Pilots who film indoors and close to people need a small camera drone whose propellers cannot cut anyone it brushes against and which survives bumping along walls. They already own motors, boards, camera and battery. What they want is the bare frame: a ducted quadcopter frame kit for 3-inch propellers, which they equip and repair at home. Ready to fly, the craft weighs about 540 g. It meets dust, grass and constant motor vibration.

The kit is a middle-priced hobby product, so cost matters, but not above all else. The maker is a small sheet-cutting and plastics shop that assembles by hand. It cannot buy carbon-fibre sheet at present, and it does not print soft plastics.

| Subject | Target or limit |
|---|---|
| Volume | 3,000 kits a year |
| Size | at most 245 wide, 220 long, 50 mm high |
| Frame mass | at most 170 g |
| Propeller | 76.2 mm across, blades about 20 mm above the motor's seat; tip gap at most 2 mm, no contact |
| Motors | M2 screws on a 9 or 12 mm circle; 4 N thrust each |
| Load on top | battery and action camera, 300 g; 9 N at full thrust |
| Boards | 20 mm square (M2) and 30.5 mm square (M3) hole patterns; boards up to 36 mm square; 30 mm clear height |
| Flight camera | 19 mm wide and high, M2 side screws; tilt 0 to 30° |
| Video antenna | SMA bulkhead jack; height set by hand over at least 15 mm |
| Knock | 50 N, up or down, on a duct's outer rim without breakage |
| Repair | one broken corner changed with hand tools, boards left in place |
| Cost | middle of the market |

The designer's answer:

**What the frame has to bear**

Flight is gentle. Each motor lifts 4 N, and 16 N on a 540 g craft is about 3 g, so the 300 g on top press down with 9 N. The knock is the hard case: 50 N on a duct's rim acts far outside the motor. Flight sizes the plates, and the knock tests the choice of material.

**Spacing four ducts round a camera**

A 76.2 mm propeller with its duct and inlet lip comes to 88.5 mm across. The motors stand 126.7 mm apart across the craft and 102.6 mm apart along it, a diagonal of 163 mm.

A square of 102.6 mm would be more compact, but it leaves only 14 mm between left and right lips. The camera's two side plates reach back between the lips and take 23.2 mm there. A square of 126.7 mm gives that room but, with 95 mm foam corners, is 222 mm long against a limit of 220. The wide rectangle leaves 38 mm for the body and stays short.

**Arms that go round the boards**

Arms aimed at the centre would run under the boards and lift them by the thickness of arm and clamp, 9 mm. Instead the arms lie 29° from the crosswise axis and end in front of and behind the boards. The bay between the roots is about 41 mm long, so a 36 mm board stands directly on the bottom plate.

A single cross-shaped plate would save eight screws, but one broken arm would scrap it and all the boards would have to come off. So there are four separate arms of one outline, two of them laid face down. Left and right roots butt on the centreline and stop each other from turning. Two M3 screws per arm stand in close 3.1 mm holes and locate it. A 3 mm clamp plate over each pair carries four press nuts.

**Laminate: enough for flight, short for crashes**

Plates, arms and camera cheeks are phenolic laminate, drilled and routed in one set-up. It needs no mould, insulates under the boards and can be bought.

An arm is 6 mm thick and about 10.9 mm wide where it leaves the clamp, 49 mm from the motor. Thrust gives 4 × 49 / (10.9 × 6² / 6) = 3 MPa. The bottom plate under the roots sees at most 4 × 58.5 / (6.4 × 2² / 6) = 55 MPa beside a screw hole, even without help from the clamp. In its free length the knock is worst 33 mm inboard of the motor, where the arm is 8.8 mm wide: 50 × (33 + 44) / (8.8 × 6² / 6) = 73 MPa. Beside the outer root screw, with about 8.7 mm left and no help from the clamp, it is 50 × (47 + 44) / (8.7 × 6² / 6) = 87 MPa. Phenolic breaks near 120 MPa, but hole and inner corners raise the stress; by how much must be worked out, and the arm widened if need be. At 3 mm thick it would see 349 MPa and fail at about 17 N; at 5 mm it would see 126 MPa and fail too.

The bottom plate and clamps don't match the arms yet. The plate alone would see up to 50 × (58.5 + 44) / (6.4 × 2² / 6) = 1,201 MPa, and so break at about 5 N. Before release it must be worked out how plate and clamps share the knock and pass it on to the body, and both must be strengthened to suit. The model has them only as strong as flight needs, fatigue not counted.

Carbon-epoxy sheet 3 mm thick, at about 600 MPa, would carry the knock in the arm, if the notches allow. The outlines suit it unchanged once the maker can buy it, but 3 mm arms need shorter screws: M3 × 10 at the root, 2.2 × 9.5 in the duct and M2 × 5 in the motor, where an M2 × 8 would go 5 mm deep and could reach the windings.

The top plate is 2 mm thick. With 9 N at the middle of its 127.5 mm span, and about 19.8 mm of material left between the windows, it sees 9 × 127.5 / 4 / (19.8 × 2² / 6) = 22 MPa.

**Ducts that follow their own motor**

One moulding with all four ducts would need a mould the size of the craft, and one crack would scrap it. Four single ducts share one small two-plate mould, at 12,000 shots a year, in PC-ABS.

Each duct sits on the same arm as its motor, so the tip gap does not depend on the body. The bore is 78.4 mm at the exit and opens by 0.6° a side to release the core. At blade height the gap is 1.3 mm. Four lugs, 1.2 mm high, straddle the arm with 0.1 mm play a side and centre the duct; they keep it in place while its tapping screws are driven. The three screw bosses reach inside the propeller's circle, but they are only 8 mm high and the blades run at 20 mm.

**Foam that strikes first**

Each side has one figure-of-eight bumper, routed from 25 mm EVA foam and stretched over two ducts. Its 79.2 mm bores are about 2% smaller than the ducts, so it needs no glue. The ring is 91 mm across against the lip's 88.5. Round the outer corner it grows to 95 mm. That thickness all the way round would touch the front standoffs.

**Camera and antenna**

Two 2 mm cheeks stand 19.2 mm apart in slots of both plates. Their shoulders are 35.1 mm apart and the standoffs are 35 mm long, so the front screws clamp them without fasteners of their own. The camera tilts on its M2 screws and is held by them. At 30° its upper edge rises 13 mm above the pivot, past the top plate's underside at 12.5 mm, so that plate ends behind the pivot.

The antenna holder is moulded in TPU and slides on the two rear standoffs. A tight bore over its full height would be hard to push, so only a 1.5 mm band in each sleeve grips: 4.8 mm on a 5 mm post. Sliding force is estimated at 25 N. The tilted cup is cored by a loose pin laid in the mould by hand, which is tolerable at 3,000 a year.

**Pads**

The battery pad is die-cut rubber, 46 × 32 × 2 mm. The landing pads are die-cut foam, 5 mm high, because the arm screws' heads hang 3.65 mm below the arms. Both are self-adhesive.

**Bought parts and wiring**

Bought parts are four 35 mm aluminium standoffs, eight M3 × 16 and eight M3 × 8 button screws, eight press nuts and twelve 2.2 × 13 tapping screws. Plate, arm, clamp and nut are 12.5 mm thick together, so an M3 × 12 would end inside the nut; the M3 × 16 stand 3.5 mm proud of it, outside the boards. Sixteen M2 × 8 screws for the buyer's motors, not in the parts list yet, must go in the bag, since screws cut for thinner arms may not reach; they go 2 mm into the motor and count toward its mass. The M3 screws get removable threadlocker against vibration.

Three motor leads run inward on top of each arm, through a 2.5 mm high notch in the duct and under the foam, which sits 1.5 mm clear of the arm. The battery lead drops through a window of the top plate. Slots in the plate take cable ties.

**Building and repairing it**

The arm screws go up through the bottom plate, the arms drop over them, and the clamps follow. Then come standoffs, foam, and the ducts one at a time through the foam, after which the foam is drawn up off the arms. Antenna holder, cheeks, top plate and pads finish it.

To change an arm, the propeller comes off first, since the bosses would catch it. Three screws free the duct, which lifts out past the top plate. The motor is unbolted, the arm's two screws are removed, the neighbour's two are loosened, and the arm slides outward.

**Check against the brief**

| Target | Verdict |
|---|---|
| Propellers that cannot cut | met from the side: the wall ends 10 mm above the blades; missed from above and below, where fingers reach them: each duct needs grilles, not in the model yet |
| 3,000 a year | not shown: two moulds and two cutting dies serve, but the hours for 30,000 routed laminate parts and for assembly must be worked out |
| Size | met: 222 × 198 × 44 mm of 245 × 220 × 50; stretching the foam adds a millimetre or two |
| Mass | about 154 g estimated, with EVA foam of 50 kg/m³; this leaves 16 g for the grilles, the stronger bottom plate and clamps, and wider arms if needed; to be weighed |
| Tip gap | met, limit 2 mm: 1.3 mm at the blades, 1.1 mm at the exit, less up to 0.3 mm of play in duct and motor screws |
| Motors, thrust | met, fatigue apart: both circles; 3 MPa in the arm, 55 MPa in the bottom plate, of about 120 |
| Dust, grass, vibration | not shown: the bottom plate's fatigue beside its holes must be worked out; dust and grass reach the open boards, to be tried in flight |
| Load on top | met: 22 MPa of about 120 |
| Boards | met: both patterns, 41 mm bay for 36, 35 mm height for 30 |
| Camera | met: 19.2 mm gap, free through 30° |
| Antenna | travel met: 17.5 mm for 15; grip to be tested |
| 50 N knock | missed: the arm sees 87 MPa before notches are counted, and the bottom plate without help from the clamp breaks at about 5 N |
| Repair | met for an arm or duct, with the propeller removed first; the bottom plate may now break before the arm, and to change it the boards must come off |
| Cost | not costed; parts, moulds and labour must be priced before release |

The missed knock and the ducts without grilles are the main weaknesses: with this bottom plate and these clamps the kit can't be released even for slow indoor flying, as the craft's own weight is 5.3 N. Even with stronger ones the duct's bosses, the clamps and the bottom plate must be drop-tested. The foam's height is held by friction alone, and may need pushing back after a crash.

design.py (build123d, millimetres) builds the pieces and their assembly, and ends with product, the parts list, where each made piece names the folder of its shop programs. Its other words: bodies: what moves as one, the first standing still; joins: how the copies of a body hold; joints: a tree, each at 0 in the pose drawn; holds_by: the pair that keeps a setting, or hand, or load; stops: copies that meet at the end of a range; order: each copy with the way it comes from, and how far; show: about six seconds of the product at work; carries: the load of its use; yearly: how many are made in a year; spec: the ratings, loads, sizes and flows of such a product.

FILE: design.py
"""Bare frame of a 3-inch ducted FPV quadcopter. Nose toward +y; motors, boards and camera are the buyer's."""
import math

from build123d import *


# Motor seats
DIAGONAL, DIAGONAL_ANGLE, ARM_ANGLE = 163, 39, 29
MOTOR_X = DIAGONAL / 2 * math.cos(math.radians(DIAGONAL_ANGLE))
MOTOR_Y = DIAGONAL / 2 * math.sin(math.radians(DIAGONAL_ANGLE))
MOTOR_CIRCLES = (9, 12)  # M2 patterns of 11xx to 15xx brushless motors
MOTOR_RELIEF = 4.8  # clears the shaft end and its clip

CARBON_SHEET, LAMINATE = "3K twill carbon-epoxy sheet", "phenolic laminate"
PLATE_T, ARM_T, CLAMP_T = 2, 6, 3  # a knock on a duct's rim would break a 3 mm arm
M2_CLEAR, M3_CLEAR = 2.2, 3.2
M3_CLOSE = 3.1  # the arm screws stand in these holes as the arms' dowels
WINDOW_R = 1

# Levels above the floor
FOOT_L, FOOT_W, FOOT_H, FOOT_R, FOOT_INBOARD = 14, 7, 5, 1.5, 20.5
STANDOFF_D, STANDOFF_L, STANDOFF_CHAMFER = 5, 35, 0.3  # a stock size
ARM_Z = FOOT_H
BOTTOM_Z = ARM_Z - PLATE_T
DECK_Z = ARM_Z + ARM_T
TOP_Z = ARM_Z + STANDOFF_L

# Fasteners
THREAD_D, THREAD_PITCH = 3, 0.5
POST_SCREW_L, ARM_SCREW_L = 8, 16
TAP_DEPTH, THREAD_MOUTH = 8, 3.3  # in the standoffs
NUT_D, NUT_H = 6.3, 1.5
NUT_HOLE, NUT_SHANK_L = 4.2, 1.5
NUT_SHANK_D = 4.28  # a straight knurl that cuts into the laminate, drawn plain at its mean diameter
DUCT_SCREW_D, DUCT_SCREW_L, DUCT_SCREW_CLEAR = 2.2, 13, 2.4
FRONT_POST, REAR_POST = (15, 64), (7.1, -63.5)
ROOT_SCREWS = [(4.8, 28.8), (16.2, 25.8)]

# Duct, for a 3-inch (76.2 mm) propeller
DUCT_BORE, DUCT_H, DUCT_DRAFT = 78.4, 30, 0.6
DUCT_WALL = 1.1
LIP_R, LIP_T, LIP_EDGE_R = 4, 1.6, 0.8
BOSS_CIRCLE, BOSS_D, BOSS_TOP_D, BOSS_H, BOSS_SPREAD = 76, 5.4, 4.4, 8, 11
BOSS_PILOT, BOSS_LEAD_IN, BOSS_BLEND, BOSS_EDGE_R = 1.75, 0.3, 0.3, 0.6
LUG_W, LUG_H, LUG_PLAY, LUG_LEAD_IN = 2, 1.2, 0.1, 25  # four lugs of the wall straddle the arm's ears and tip, and centre and clock the duct
LEADS_W, LEADS_H, LEADS_R = 6, 2.5, 1  # notch over the arm for a motor's three 1.5 mm leads
BOSS_ANGLES = (0, 180 - BOSS_SPREAD, 180 + BOSS_SPREAD)
BOSSES = [(BOSS_CIRCLE / 2 * math.cos(math.radians(a)), BOSS_CIRCLE / 2 * math.sin(math.radians(a))) for a in BOSS_ANGLES]
THROAT_R = DUCT_BORE / 2 + (DUCT_H - LIP_R) * math.tan(math.radians(DUCT_DRAFT))
RIM_R = THROAT_R + LIP_R + LIP_EDGE_R

# Bumper of EVA foam: two rings, each thicker round the corner that strikes first
BUMPER_D, BUMPER_H = 91, 25
BUMPER_LIFT = 1.5  # the motor leads pass between the arm and the foam
BUMPER_BORE, BUMPER_LEAD_IN = 79.2, 1.5  # 2% under the duct that it is stretched over, with a mouth wider than the duct
CUSHION_D, CUSHION_FROM, CUSHION_TO, CUSHION_BLEND = 95, -30, 120, 15
WAIST_W, WAIST_INBOARD, WAIST_R = 17, 2.5, 6.5

# Camera cheeks, for a 19 mm micro camera on M2 side screws
CAMERA_W, CAMERA_PIVOT = 19.2, (77.5, 27.5)
CHEEK_X = (CAMERA_W + PLATE_T) / 2
CHEEK_SQUEEZE = 0.1  # the shoulders are this much further apart than the standoffs are long, so the front screws clamp the cheeks between the plates
CHEEK_BOTTOM, CHEEK_TOP = ARM_Z - CHEEK_SQUEEZE / 2, TOP_Z + CHEEK_SQUEEZE / 2
TOP_TAB_YS, TAB_W, TAB_H = (48.5, 63), 5, 1.7
TAB_END_PLAY, TAB_SIDE_PLAY = 0.05, 0.1  # in all; the sheet is bought to 0.1 on its thickness
DOG_BONE_D, DOG_BONE_INSET = 1.2, (0.3, 0.5)  # clears the slot's corners, so that a tab bears on flat ends
BOTTOM_TAB_Y = 68
RELIEF_W, RELIEF_DEPTH, RELIEF_R = 2.4, 1.3, 1.1  # lets the cutter clear a tab's root

# Battery pad; the top plate has the same triangles under it
PAD_Y, PAD_T = -6.7, 2
PAD_SLOT_L, PAD_SLOT_W, PAD_SLOT_ANGLE, PAD_SLOT_X, PAD_SLOT_YS = 7.6, 3.4, 37, 4.6, (9.3, 16.5)

# Antenna holder: an SMA bulkhead jack goes in from the front, between the standoffs, and its nut and the antenna's plug lie in the cup
HOLDER_DRAFT, SLEEVE_DRAFT = 1, 0.5
HOLDER_Z, HOLDER_W, HOLDER_DEPTH, HOLDER_H = 21, 22.2, 8, 15
HOLDER_BACK_R, HOLDER_EDGE_R = 4, 0.7
FLANGE_W, FLANGE_T, FLANGE_R = 24, 2, 2  # the front wall stands out beside the sleeves
HOLDER_TRAVEL = (ARM_Z - HOLDER_Z, 1.5)  # along the standoffs, from plate to plate
SLEEVE_BORE, SLEEVE_LEAD_IN = 5.3, 0.3  # runs free on the standoff
GRIP_BORE, GRIP_L = 4.8, 1.5  # only this band at the top of each sleeve is stretched: about 25 N slides the holder
SLIT_W, SLIT_H = 4, 9  # opens the sleeves' lower part to the jack's channel, where a wall would be a skin
CORING_W, CORING_H = 5.4, 13  # between the sleeves
CUP_MOUTH, CUP_TILT = (-80.2, 35.2), 30
CUP_D, CUP_L, CUP_BLEND, CUP_BORE, CUP_DEPTH = 18.5, 9, 4, 15, 8
NECK_D, NECK_END = 12.4, 18
SMA_HOLE, SMA_PANEL, SMA_HEX = 6.5, 2.5, 8  # SMA bulkhead: 1/4-36 thread and a hexagon that the channel keeps from turning

# Board stacks of 20 x 20 (M2) and 30.5 x 30.5 (M3), and four holes for ties between them
STACKS = [(20, M2_CLEAR), (30.5, M3_CLEAR)]
TIE_HOLE, TIE_CIRCLE = 3.5, 20

# Outlines are corners (x, y, radius); those of symmetric pieces are the right half, from the nose to the tail
TOP_OUTLINE = [(0, 61.5, 3), (7.5, 64.8, 4), (10.2, 73.2, 1.5), (15.5, 70.5, 8), (19.4, 63.3, 4), (15.2, 57.5, 4), (15.2, 31, 40),
               (18.5, 19, 30), (18.5, -32, 20), (13, -46, 40), (12, -67, 2), (4.8, -71, 1.5), (3, -64.8, 2), (0, -63, 2)]
TOP_MIDDLE_WINDOWS = [[(0, 53.2, 2), (6.8, 49.5, WINDOW_R), (6.8, 34, WINDOW_R), (0, 30.3, 2)],
                      [(0, -41.3, 10), (5.8, -42.8, WINDOW_R), (4.6, -60, WINDOW_R), (0, -57.5, 2)]]
TOP_SIDE_WINDOWS = [[(1.2, 59.2), (6.8, 62.4), (6.8, 56)],
                    [(1, 28.5), (6.4, 31.5), (6.4, 2), (1, -3)],
                    [(1, -10.4), (6.4, -15.4), (6.4, -41), (1, -39.5)]]
TOP_TIE_SLOTS, TIE_SLOT_W = [(10.8, -23.5, 5.5), (REAR_POST[0], -57, 4.2)], 1.6  # x, y, length

BOTTOM_WAIST = [(15, 35.5, 4), (26.5, 27, 3), (19.5, 21, 3), (19.5, 12.5, 6)]
BOTTOM_NOSE = [(0, 78, 10), (11.5, 80, 4), (20.3, 64, 4), (13, 56, 6), (13, 44, 15)]
BOTTOM_TAIL = [(11, -43, 10), (11, -57, 10), (12.6, -64.5, 5), (10, -69, 2.5), (5, -69, 2.5), (2.5, -63.5, 2)]
BOTTOM_OUTLINE = [*BOTTOM_NOSE, *BOTTOM_WAIST, (12.3, 0, 10), *[(x, -y, r) for x, y, r in BOTTOM_WAIST[::-1]], *BOTTOM_TAIL]
BOTTOM_WINDOWS = [[(1.5, 41.2), (7.8, 38.6), (7.8, 34.5), (1.5, 34.5)],
                  [(1.5, 51.2), (7.8, 48.6), (7.8, 40.4), (1.5, 43)],
                  [(1.5, 61), (7.8, 58.4), (7.8, 50.4), (1.5, 53)],
                  [(1.5, 74), (7, 74), (7, 64), (1.5, 66)],
                  [(1.5, -34.5), (7, -34.5), (7, -43), (1.5, -45)],
                  [(1.5, -46.8), (7, -44.8), (7, -54), (1.5, -56)]]

ROOT_FRONT, ROOT_BACK = 33.5, 24
ROOT_HEEL = [(14.5, 19.6, 4), (10.5, ROOT_BACK, 2)]
CLAMP_OUTLINE = [(11, ROOT_FRONT, 6), (19.5, 31, 4), (22.3, 24.2, 4), *ROOT_HEEL]
ARM_ROOT = [*ROOT_HEEL, (0, ROOT_BACK, 0.5), (0, ROOT_FRONT, 0.5), (11, ROOT_FRONT, 6), (15.5, 31.8, 5)]  # left and right roots butt, and keep each other from turning
# One side of the arm about its motor seat, from the ear to the tip
ARM_SIDE = [(-42, 5.5, 3), (-39.1, 10.2, 2.9), (-34.3, 10.2, 2.9), (-34.3, 4.4, 1.5), (-13.5, 4.1, 10), (0, 10.6, 20), (13.5, 3.5, 10), (41, 3, 2.8)]

CHEEK_NOSE = [(81.5, CHEEK_TOP, 14), (91.5, 25.5, 5), (76, 17, 8), (75.5, CHEEK_BOTTOM, 0.5)]
CHEEK_BACK = [(60.5, CHEEK_BOTTOM, 0.5), (64, 13, 12), (62, 24, 20), (56.5, 35, 6), (41.5, 35, 2), (41.5, CHEEK_TOP, 0.8)]

PAD_QUARTER = [(0, 21, 15), (8.8, 23.6, 3), (11, 19, 5), (11, 13.5, 5), (16, 8.8, 4)]
PAD_TRIANGLE = [(3.2, 0), (11.8, 9.4), (11.8, -9.4)]


def profile(corners):
    """A flat shape from its corners; those without a radius get a window's."""
    with BuildSketch() as shape:
        with BuildLine():
            FilletPolyline([c[:2] for c in corners], radius=[c[2] if len(c) > 2 else WINDOW_R for c in corners], close=True)
        make_face()
    return shape.sketch


def symmetric(half):
    return half + [(-x, y, r) for x, y, r in half[::-1] if x]


def left_and_right(points):
    return [(side * x, y) for x, y in points for side in (1, -1)]


def window_pair(corners, shift=0):
    return [profile([(side * x, y + shift) for x, y in corners]) for side in (1, -1)]


def on_arm(x, y, *radius):
    """A place of the frame in the coordinates of the front right arm."""
    place = Vector(x - MOTOR_X, y - MOTOR_Y).rotate(Axis.Z, -ARM_ANGLE)
    return (place.X, place.Y, *radius)


def tab(y, shoulder, way):
    """Corners of a cheek's tab with its two reliefs; way is 1 on the upper edge and -1 on the lower."""
    half = [(TAB_W / 2 + RELIEF_W, 0, 0), (TAB_W / 2 + RELIEF_W, -RELIEF_DEPTH, RELIEF_R), (TAB_W / 2, -RELIEF_DEPTH, RELIEF_R), (TAB_W / 2, TAB_H, 0.4)]
    return [(y - way * u, shoulder + way * v, r) for u, v, r in symmetric(half)]


def tab_slots(ys):
    """Dog-boned slots for the tabs of both cheeks."""
    width, length = PLATE_T + TAB_SIDE_PLAY, TAB_W + TAB_END_PLAY
    with BuildSketch() as slots:
        with Locations(left_and_right([(CHEEK_X, y) for y in ys])):
            Rectangle(width, length)
            with GridLocations(width - 2 * DOG_BONE_INSET[0], length - 2 * DOG_BONE_INSET[1], 2, 2):
                Circle(DOG_BONE_D / 2)
    return slots.sketch


FACE_DOWN = Rot(180, 0, 0)
STANDING = (Align.CENTER, Align.CENTER, Align.MIN)
ARM_OUTLINE = [*ARM_SIDE, *[(u, -v, r) for u, v, r in ARM_SIDE[::-1]], *[on_arm(*corner) for corner in ARM_ROOT]]
POSTS = left_and_right([FRONT_POST, REAR_POST])
SLEEVES = left_and_right([(REAR_POST[0], 0)])
NUTS = [(x, end * y) for end in (1, -1) for x, y in left_and_right(ROOT_SCREWS)]
PAD_OUTLINE = symmetric(PAD_QUARTER + [(x, -y, r) for x, y, r in PAD_QUARTER[::-1]])
PAD_SLOTS = [(side * PAD_SLOT_X, end * y, side * end * PAD_SLOT_ANGLE) for y in PAD_SLOT_YS for side in (1, -1) for end in (1, -1)]


def make_top_plate():
    with BuildPart() as plate:
        with BuildSketch():
            add(profile(symmetric(TOP_OUTLINE)))
            for window in TOP_MIDDLE_WINDOWS:
                add(profile(symmetric(window)), mode=Mode.SUBTRACT)
            for window in TOP_SIDE_WINDOWS:
                add(window_pair(window), mode=Mode.SUBTRACT)
            add(window_pair(PAD_TRIANGLE, PAD_Y), mode=Mode.SUBTRACT)
            for x, y, length in TOP_TIE_SLOTS:
                with Locations(left_and_right([(x, y)])):
                    SlotOverall(length, TIE_SLOT_W, rotation=90, mode=Mode.SUBTRACT)
            add(tab_slots(TOP_TAB_YS), mode=Mode.SUBTRACT)
        extrude(amount=PLATE_T)
        with Locations(POSTS):
            Hole(M3_CLEAR / 2)
    return plate.part


def make_bottom_plate():
    with BuildPart() as plate:
        with BuildSketch():
            add(profile(symmetric(BOTTOM_OUTLINE)))
            for window in BOTTOM_WINDOWS:
                add(window_pair(window), mode=Mode.SUBTRACT)
            add(tab_slots([BOTTOM_TAB_Y]), mode=Mode.SUBTRACT)
        extrude(amount=PLATE_T)
        with Locations(POSTS):
            Hole(M3_CLEAR / 2)
        with Locations(NUTS):
            Hole(M3_CLOSE / 2)
        for pitch, hole in STACKS:
            with GridLocations(pitch, pitch, 2, 2):
                Hole(hole / 2)
        with PolarLocations(TIE_CIRCLE / 2, 4):
            Hole(TIE_HOLE / 2)
    return plate.part


def make_clamp_plate():
    with BuildPart() as plate:
        extrude(profile(symmetric(CLAMP_OUTLINE)), amount=CLAMP_T)
        with Locations(left_and_right(ROOT_SCREWS)):
            Hole(NUT_HOLE / 2)  # seats of the M3 press nuts
    return plate.part


def make_arm():
    """One outline serves all four corners: two of the arms lie face down."""
    with BuildPart() as arm:
        with BuildSketch():
            add(profile(ARM_OUTLINE))
            for circle in MOTOR_CIRCLES:  # the holes of the two patterns run into each other
                with PolarLocations(circle / 2, 4, start_angle=45):
                    Circle(M2_CLEAR / 2, mode=Mode.SUBTRACT)
        extrude(amount=ARM_T)
        Hole(MOTOR_RELIEF / 2)
        with Locations(BOSSES):
            Hole(DUCT_SCREW_CLEAR / 2)
        with Locations([on_arm(*screw) for screw in ROOT_SCREWS]):
            Hole(M3_CLOSE / 2)
    return arm.part


def make_camera_cheek():
    with BuildPart() as cheek:
        top_edge = [corner for y in TOP_TAB_YS for corner in tab(y, CHEEK_TOP, 1)]
        extrude(profile([*top_edge, *CHEEK_NOSE, *tab(BOTTOM_TAB_Y, CHEEK_BOTTOM, -1), *CHEEK_BACK]), amount=PLATE_T)
        with Locations(CAMERA_PIVOT):
            Hole(M2_CLEAR / 2)
    return cheek.part


def duct_bosses():
    """Three cones with rounded tops, sunk half-way into the wall."""
    with BuildPart() as bosses:
        with Locations(BOSSES):
            Cone(BOSS_D / 2, BOSS_TOP_D / 2, BOSS_H, align=STANDING)
        fillet(bosses.edges().group_by(Axis.Z)[-1], BOSS_EDGE_R)
        Cylinder((DUCT_BORE + DUCT_WALL) / 2, BOSS_H, align=STANDING, mode=Mode.INTERSECT)
    return bosses.part


def duct_lugs():
    """The wall, carried on down on both sides of the arm; the flanks that face the arm open out downward."""
    with BuildPart() as lugs:
        with BuildSketch():
            Circle(DUCT_BORE / 2 + DUCT_WALL)
            Circle(DUCT_BORE / 2, mode=Mode.SUBTRACT)
            offset(profile(ARM_OUTLINE), LUG_PLAY + LUG_W, mode=Mode.INTERSECT)
        extrude(amount=-LUG_H)
        with BuildSketch():
            offset(profile(ARM_OUTLINE), LUG_PLAY, mode=Mode.ADD)
        extrude(amount=-LUG_H, taper=-LUG_LEAD_IN, mode=Mode.SUBTRACT)
    return lugs.part


def leads_notch():
    with BuildPart() as notch:
        with BuildSketch(Plane.YZ.offset(-BOSS_CIRCLE / 2)):
            add(profile(symmetric([(LEADS_W / 2, LEADS_H, LEADS_R), (LEADS_W / 2 + LEADS_R / 2, 0, 0)])))
        extrude(amount=BOSS_CIRCLE / 2 - RIM_R)
    return notch.part


def make_duct():
    exit_r, throat_z, under_z = DUCT_BORE / 2, DUCT_H - LIP_R, DUCT_H - LIP_T
    crest_r, under_r = THROAT_R + LIP_R, LIP_R - LIP_T
    with BuildPart() as duct:
        with BuildSketch(Plane.XZ):
            with BuildLine():
                Polyline((THROAT_R + DUCT_WALL, throat_z), (exit_r + DUCT_WALL, 0), (exit_r, 0), (THROAT_R, throat_z))
                RadiusArc((THROAT_R, throat_z), (crest_r, DUCT_H), LIP_R)
                RadiusArc((crest_r, DUCT_H), (RIM_R, DUCT_H - LIP_EDGE_R), LIP_EDGE_R)
                Polyline((RIM_R, DUCT_H - LIP_EDGE_R), (RIM_R, under_z), (THROAT_R + DUCT_WALL + under_r, under_z))
                RadiusArc((THROAT_R + DUCT_WALL, throat_z), (THROAT_R + DUCT_WALL + under_r, under_z), under_r)
            make_face()
        revolve(axis=Axis.Z)
        add(duct_bosses())
        fillet(duct.edges(Select.NEW).filter_by_position(Axis.Z, BOSS_BLEND, BOSS_H), BOSS_BLEND)
        add(duct_lugs())
        add(leads_notch(), mode=Mode.SUBTRACT)
        with Locations([Pos(x, y) * FACE_DOWN for x, y in BOSSES]):
            CounterSinkHole(BOSS_PILOT / 2, BOSS_PILOT / 2 + BOSS_LEAD_IN, depth=BOSS_H, counter_sink_angle=90)
    return duct.part


def make_bumper():
    """The right side's; turned half round, it is the left side's too."""
    ramp = math.degrees(math.acos(BUMPER_D / CUSHION_D))
    with BuildPart() as bumper:
        with BuildSketch() as figure:
            with BuildLine():
                cushion = CenterArc((0, MOTOR_Y), CUSHION_D / 2, CUSHION_FROM, CUSHION_TO - CUSHION_FROM)
                ring = CenterArc((0, MOTOR_Y), BUMPER_D / 2, CUSHION_TO + ramp, 360 - (CUSHION_TO - CUSHION_FROM) - 2 * ramp)
                Line(cushion @ 1, ring @ 0)
                Line(ring @ 1, cushion @ 0)
            make_face()
            fillet(figure.vertices().sort_by_distance((0, MOTOR_Y, 0))[-2:], CUSHION_BLEND)
            with Locations((0, MOTOR_Y)):
                Circle(BUMPER_BORE / 2, mode=Mode.SUBTRACT)
            mirror(about=Plane.XZ)
            with Locations((-WAIST_INBOARD, 0)):
                Rectangle(WAIST_W, 2 * MOTOR_Y - BUMPER_BORE)
            fillet(figure.vertices().filter_by_position(Axis.Y, -WAIST_W / 2, WAIST_W / 2), WAIST_R)
        extrude(amount=BUMPER_H)
        chamfer([edge for bore in bumper.faces().sort_by(Axis.Z)[-1].inner_wires() for edge in bore.edges()], BUMPER_LEAD_IN)
    return bumper.part


def make_landing_pad():
    with BuildPart() as foot:
        with BuildSketch():
            RectangleRounded(FOOT_L, FOOT_W, FOOT_R)
        extrude(amount=FOOT_H)
    return foot.part


def make_battery_pad():
    with BuildPart() as pad:
        with BuildSketch():
            add(profile(PAD_OUTLINE))
            add(window_pair(PAD_TRIANGLE), mode=Mode.SUBTRACT)
            with Locations([Pos(x, y) * Rot(0, 0, angle) for x, y, angle in PAD_SLOTS]):
                SlotOverall(PAD_SLOT_L, PAD_SLOT_W, mode=Mode.SUBTRACT)
        extrude(amount=PAD_T)
    return pad.part


# The cup's mouth and axis in the holder's coordinates, whose origin lies between the sleeves' lower ends
MOUTH = Vector(0, CUP_MOUTH[0] - REAR_POST[1], CUP_MOUTH[1] - HOLDER_Z)
INWARD = Vector(0, 1, 0).rotate(Axis.X, -CUP_TILT)
ALONG_CUP = Plane(MOUTH, x_dir=INWARD, z_dir=(1, 0, 0))
POCKET_START, HOLDER_SLOPE = CUP_DEPTH + SMA_PANEL, math.tan(math.radians(HOLDER_DRAFT))


def antenna_bore():
    with BuildPart() as bore:
        with BuildSketch(ALONG_CUP):
            add(profile([(0, 0, 0), (POCKET_START, 0, 0), (POCKET_START, SMA_HOLE / 2, 0), (CUP_DEPTH, SMA_HOLE / 2 + SMA_PANEL * HOLDER_SLOPE, 0),
                         (CUP_DEPTH, CUP_BORE / 2 - CUP_DEPTH * HOLDER_SLOPE, HOLDER_EDGE_R), (0, CUP_BORE / 2, 0)]))
        revolve(axis=Axis(MOUTH, INWARD))
    return bore.part


def jack_channel(reach=NECK_END):
    """Takes the jack's hexagon between two flats, and is open downward and to the front"""
    side, flat = SMA_HEX * math.tan(math.radians(30)), SMA_HEX / 2
    with BuildPart() as channel:
        with BuildSketch(Plane(MOUTH + INWARD * POCKET_START, x_dir=(-1, 0, 0), z_dir=INWARD)):
            add(profile(symmetric([(0, side, 0), (flat, side / 2, 0), (flat + reach * HOLDER_SLOPE, side / 2 - reach, 0)])))
        extrude(amount=reach)
    return channel.part


def sleeve_cores():
    """The two bores with their gripping bands, the slit across them and the coring between them."""
    bore_r, grip_r, grip_z = SLEEVE_BORE / 2, GRIP_BORE / 2, HOLDER_H - GRIP_L
    with BuildPart() as cores:
        for x, y in SLEEVES:
            with BuildSketch(Plane.XZ.shift_origin((x, y, 0))):
                Polygon((0, 0), (bore_r + SLEEVE_LEAD_IN, 0), (bore_r, SLEEVE_LEAD_IN), (bore_r - grip_z * math.tan(math.radians(SLEEVE_DRAFT)), grip_z - SLEEVE_LEAD_IN),
                        (grip_r, grip_z), (grip_r, HOLDER_H), (0, HOLDER_H), align=None)
            revolve(axis=Axis((x, y, 0), (0, 0, 1)))
        for width, height in ((2 * REAR_POST[0], SLIT_H), (CORING_W, CORING_H)):
            with BuildSketch():
                Rectangle(width, SLIT_W)
            extrude(amount=height, taper=HOLDER_DRAFT)
    return cores.part


def make_antenna_holder():
    drop = FLANGE_W / 2 * HOLDER_SLOPE
    with BuildPart() as holder:
        with BuildSketch(Plane.YZ):
            with Locations((-HOLDER_DEPTH / 2, 0)):
                Rectangle(2 * HOLDER_DEPTH, HOLDER_H, align=Align.MIN)
        extrude(amount=HOLDER_W / 2, both=True, taper=HOLDER_DRAFT)
        fillet([end.edges().sort_by(Axis.Y)[0] for end in holder.faces().filter_by(Axis.X)], HOLDER_BACK_R)
        fillet([e for e in holder.edges() if abs(e.center().X) > 1 and e.center().Y < HOLDER_DEPTH and abs(e.center().Z - HOLDER_H / 2) > 1], HOLDER_EDGE_R)
        with BuildSketch(Plane.XZ.offset(FLANGE_T - HOLDER_DEPTH / 2)):
            add(profile(symmetric([(0, HOLDER_H, 0), (FLANGE_W / 2, HOLDER_H - drop, FLANGE_R), (FLANGE_W / 2, drop, FLANGE_R), (0, 0, 0)])))
        extrude(amount=-FLANGE_T)
        with BuildSketch(ALONG_CUP):
            add(profile([(0, 0, 0), (NECK_END, 0, 0), (NECK_END, NECK_D / 2, 0), (CUP_L, CUP_D / 2, CUP_BLEND), (0, CUP_D / 2, HOLDER_EDGE_R)]))
        revolve(axis=Axis(MOUTH, INWARD))
        for side in (1, -1):
            split(bisect_by=Plane((0, HOLDER_DEPTH / 2, 0), z_dir=(side * HOLDER_SLOPE, 1, 0)), keep=Keep.BOTTOM)
        add([antenna_bore(), jack_channel(), sleeve_cores()], mode=Mode.SUBTRACT)
    return holder.part


def make_standoff():
    """Stock round standoff M3; fingers or a gripper hold it by its fine straight knurl, which is drawn plain"""
    with BuildPart() as post:
        Cylinder(STANDOFF_D / 2, STANDOFF_L, align=STANDING)
        chamfer(post.edges().filter_by(GeomType.CIRCLE), STANDOFF_CHAMFER)
        with Locations(FACE_DOWN, Pos(0, 0, STANDOFF_L)):
            CounterSinkHole(THREAD_D / 2, THREAD_MOUTH / 2, TAP_DEPTH, counter_sink_angle=90)
    return post.part


def button_screw(length):
    """ISO 7380 M3"""
    head_r, rim, head_h, crown_r, key = 2.85, 0.25, 1.65, 1.25, 2
    with BuildPart() as screw:
        with BuildSketch(Plane.XZ):
            with BuildLine():
                Polyline((crown_r, head_h), (0, head_h), (0, -length), (THREAD_D / 2 - 0.35, -length), (THREAD_D / 2, 0.35 - length), (THREAD_D / 2, 0), (head_r, 0), (head_r, rim))
                RadiusArc((crown_r, head_h), (head_r, rim), 3.2)
            make_face()
        revolve(axis=Axis.Z)
        with BuildSketch(Plane.XY.offset(head_h)):
            RegularPolygon(key / 2, 6, major_radius=False)
        extrude(amount=-1.1, mode=Mode.SUBTRACT)
    return screw.part


def make_arm_screw():
    return button_screw(ARM_SCREW_L)


def make_standoff_screw():
    return button_screw(POST_SCREW_L)


def make_duct_screw():
    """Pan-head tapping screw 2.2 x 13"""
    head_r, rim, head_h, crown_r, point = 2.1, 0.9, 1.8, 1.4, 1.8
    with BuildPart() as screw:
        with BuildSketch(Plane.XZ):
            with BuildLine():
                Polyline((crown_r, head_h), (0, head_h), (0, -DUCT_SCREW_L), (0.2, -DUCT_SCREW_L), (DUCT_SCREW_D / 2, point - DUCT_SCREW_L), (DUCT_SCREW_D / 2, 0), (head_r, 0), (head_r, rim))
                RadiusArc((crown_r, head_h), (head_r, rim), 1.2)
            make_face()
        revolve(axis=Axis.Z)
        with BuildSketch(Plane.XY.offset(head_h)):
            Rectangle(2.2, 0.5)
            Rectangle(0.5, 2.2)
        extrude(amount=-1, mode=Mode.SUBTRACT)
    return screw.part


def make_press_nut():
    """Knurled press nut M3 for laminate"""
    with BuildPart() as nut:
        Cylinder(NUT_D / 2, NUT_H, align=STANDING)
        Cylinder(NUT_SHANK_D / 2, NUT_SHANK_L, align=(Align.CENTER, Align.CENTER, Align.MAX))
        Hole(THREAD_D / 2)
    return nut.part


# Front right, rear right, front left, rear left: each with its origin on the arm's upper face and +x outboard
CORNERS = [(1, 1), (1, -1), (-1, 1), (-1, -1)]
SEATS = [Pos(side * MOTOR_X, end * MOTOR_Y, DECK_Z) * Rot(0, 0, 90 - side * (90 - end * ARM_ANGLE)) for side, end in CORNERS]

if __name__ == "__main__":
    arm, duct, bumper, cheek, clamp = make_arm(), make_duct(), make_bumper(), make_camera_cheek(), make_clamp_plate()
    standoff, foot, nut = make_standoff(), make_landing_pad(), make_press_nut()
    arm_screw, post_screw, duct_screw = make_arm_screw(), make_standoff_screw(), make_duct_screw()
    assembly = Compound(children=[
        Pos(0, 0, BOTTOM_Z) * make_bottom_plate(),  # Bottom plate-1
        *[seat * (Pos(0, 0, -ARM_T) if side == end else FACE_DOWN) * arm for seat, (side, end) in zip(SEATS, CORNERS)],  # Arm
        *[Pos(0, 0, DECK_Z) * Rot(0, 0, turn) * clamp for turn in (0, 180)],  # Clamp plate
        *[Pos(x, y, DECK_Z + CLAMP_T) * nut for x, y in NUTS],  # Press nut
        *[Pos(x, y, BOTTOM_Z) * FACE_DOWN * arm_screw for x, y in NUTS],  # Arm screw
        *[Pos(x, y, BOTTOM_Z) * FACE_DOWN * post_screw for x, y in POSTS],  # Standoff screw
        *[Pos(x, y, ARM_Z) * standoff for x, y in POSTS],  # Standoff
        *[seat * duct for seat in SEATS],  # Duct
        *[Rot(0, 0, turn) * Pos(MOTOR_X, 0, DECK_Z + BUMPER_LIFT) * bumper for turn in (0, 180)],  # Bumper
        *[seat * Pos(x, y, -ARM_T) * FACE_DOWN * duct_screw for seat in SEATS for x, y in BOSSES],  # Duct screw
        Pos(0, REAR_POST[1], HOLDER_Z) * make_antenna_holder(),  # Antenna holder-1
        *[Plane.YZ.offset(side * CHEEK_X - PLATE_T / 2).location * cheek for side in (1, -1)],  # Camera cheek
        Pos(0, 0, TOP_Z) * make_top_plate(),  # Top plate-1
        *[Pos(x, y, TOP_Z + PLATE_T) * post_screw for x, y in POSTS],  # Standoff screw
        Pos(0, PAD_Y, TOP_Z + PLATE_T) * make_battery_pad(),  # Battery pad-1
        *[seat * Pos(-FOOT_INBOARD, 0, -DECK_Z) * foot for seat in SEATS],  # Landing pad
    ])


def copies(name, first, last):
    return [f"{name}-{n}" for n in range(first, last + 1)]


UP, DOWN = [0, 0, 1], [0, 0, -1]
CARBON = {"material": LAMINATE, "finish": "#3c3d40 plastic"}
EVA = {"material": "foam", "finish": "#1c1c1c foam"}

product = {
    "name": "3-inch ducted FPV quadcopter frame, 163 mm",
    "yearly": 3000,
    "pieces": {
        "Bottom plate": {"folder": "bottom_plate", **CARBON},
        "Arm": {"folder": "arm", **CARBON},
        "Clamp plate": {"folder": "clamp_plate", **CARBON},
        "Camera cheek": {"folder": "camera_cheek", **CARBON},
        "Top plate": {"folder": "top_plate", **CARBON},
        "Duct": {"folder": "duct", "material": "PC-ABS", "finish": "#141417 plastic"},
        "Bumper": {"folder": "bumper", **EVA},
        "Landing pad": {"folder": "landing_pad", **EVA},
        "Battery pad": {"folder": "battery_pad", "material": "rubber", "finish": "black rubber"},
        "Antenna holder": {"folder": "antenna_holder", "material": "TPU", "finish": "#ee2a1c plastic"},
        "Arm screw": {"bought": f"ISO7380 M3x{ARM_SCREW_L}", "finish": "blackened steel"},
        "Standoff screw": {"bought": f"ISO7380 M3x{POST_SCREW_L}", "finish": "blackened steel"},
        "Duct screw": {"bought": f"TAPPING {DUCT_SCREW_D}x{DUCT_SCREW_L}", "finish": "blackened steel"},
        "Standoff": {"bought": f"knurled round standoff M3 x {STANDOFF_L}, {STANDOFF_D} across", "material": "aluminium 6061-T6", "finish": "#1b1b1d anodised", "grams": 1.6,
                     "threads": [{"male": False, "d": THREAD_D, "pitch": THREAD_PITCH, "from": [0, 0, end], "to": [0, 0, abs(end - TAP_DEPTH)]} for end in (0, STANDOFF_L)]},
        "Press nut": {"bought": "knurled press nut M3", "material": "steel", "finish": "zinc steel", "grams": 0.4,
                      "threads": [{"male": False, "d": THREAD_D, "pitch": THREAD_PITCH, "from": [0, 0, NUT_H], "to": [0, 0, -NUT_SHANK_L]}]},
    },
    "bodies": {"frame": ["Bottom plate-1"], "antenna holder": ["Antenna holder-1"]},
    "joints": [{"name": "antenna height", "type": "slide", "on": "frame", "moves": "antenna holder", "at": [0, REAR_POST[1], HOLDER_Z], "axis": UP,
                "range": list(HOLDER_TRAVEL), "holds_by": ["Antenna holder-1", "Standoff-3"]}],
    "stops": [{"joint": "antenna height", "at": end, "between": ["Antenna holder-1", plate]} for end, plate in zip(HOLDER_TRAVEL, ("Bottom plate-1", "Top plate-1"))],
    "joins": [
        *[[nut_copy, f"Clamp plate-{1 + n // 4}", "press"] for n, nut_copy in enumerate(copies("Press nut", 1, 8))],
        *[[f"Bumper-{1 + n // 2}", duct_copy, "press"] for n, duct_copy in enumerate(copies("Duct", 1, 4))],  # stretched on
        # The pads are self-adhesive; their backing is not drawn
        ["Battery pad-1", "Top plate-1", "glue"],
        *[[f"Landing pad-{n}", f"Arm-{n}", "glue"] for n in range(1, 5)],
    ],
    "order": [
        {"put": ["Bottom plate-1"]},
        # The screws go in first, and the plate lies on their heads: each arm is dropped over two of them, and they are driven home once the clamps are on
        {"put": copies("Arm screw", 1, 8), "from": DOWN, "travel": 20},
        *[{"put": [arm_copy], "from": UP, "travel": 16} for arm_copy in copies("Arm", 1, 4)],
        *[step for n, end in enumerate(("front", "rear")) for step in (
            {"group": f"{end} clamp", "steps": [{"put": [f"Clamp plate-{n + 1}"]}, {"put": copies("Press nut", 4 * n + 1, 4 * n + 4), "from": UP, "travel": 5}]},
            {"put": [f"@{end} clamp"], "from": UP, "travel": 10})],
        {"put": copies("Standoff", 1, 4), "from": UP, "travel": 10},
        {"put": copies("Standoff screw", 1, 4), "from": DOWN, "travel": 12},
        # One duct at a time goes through the foam until its lugs seat on the arm, and is screwed down; the foam is then drawn up off the arms
        {"put": copies("Bumper", 1, 2), "from": UP, "travel": 40},
        *[step for n in range(4) for step in (
            {"put": [f"Duct-{n + 1}"], "from": UP, "travel": 40},
            {"put": copies("Duct screw", 3 * n + 1, 3 * n + 3), "from": DOWN, "travel": 14})],
        {"put": ["Antenna holder-1"], "from": UP, "travel": 30},
        {"put": copies("Camera cheek", 1, 2), "from": UP, "travel": 40},
        {"put": ["Top plate-1"], "from": UP, "travel": 15},
        {"put": copies("Standoff screw", 5, 8), "from": UP, "travel": 12},
        {"put": ["Battery pad-1"], "from": UP, "travel": 10},
        {"put": copies("Landing pad", 1, 4), "from": DOWN, "travel": 10},
    ],
    "show": [{"move": {"antenna height": HOLDER_TRAVEL[0]}, "seconds": 2}, {"move": {"antenna height": HOLDER_TRAVEL[0] / 2}, "seconds": 2},
             {"move": {"antenna height": 0}, "seconds": 2}],
    "carries": [{"on": ["Battery pad-1"], "newtons": 9}],  # a four-cell pack and an action camera, 300 g, at the 3 g of full thrust
    "spec": {
        "grams": 154,
        "size": [2 * MOTOR_X + CUSHION_D, 2 * MOTOR_Y + CUSHION_D, TOP_Z + PLATE_T + PAD_T],
        "mates": [*[["Bottom plate-1", f"holes {pitch}"] for pitch, _ in STACKS], ["Arm-1", f"PCD {MOTOR_CIRCLES[1]}"]],
        # Full thrust of a 1507 motor with a 3-inch propeller, an estimate
        "loads": [{"on": f"Arm-{n + 1}", "newtons": 4, "way": UP, "at": list(seat.position)} for n, seat in enumerate(SEATS)],
    },
}
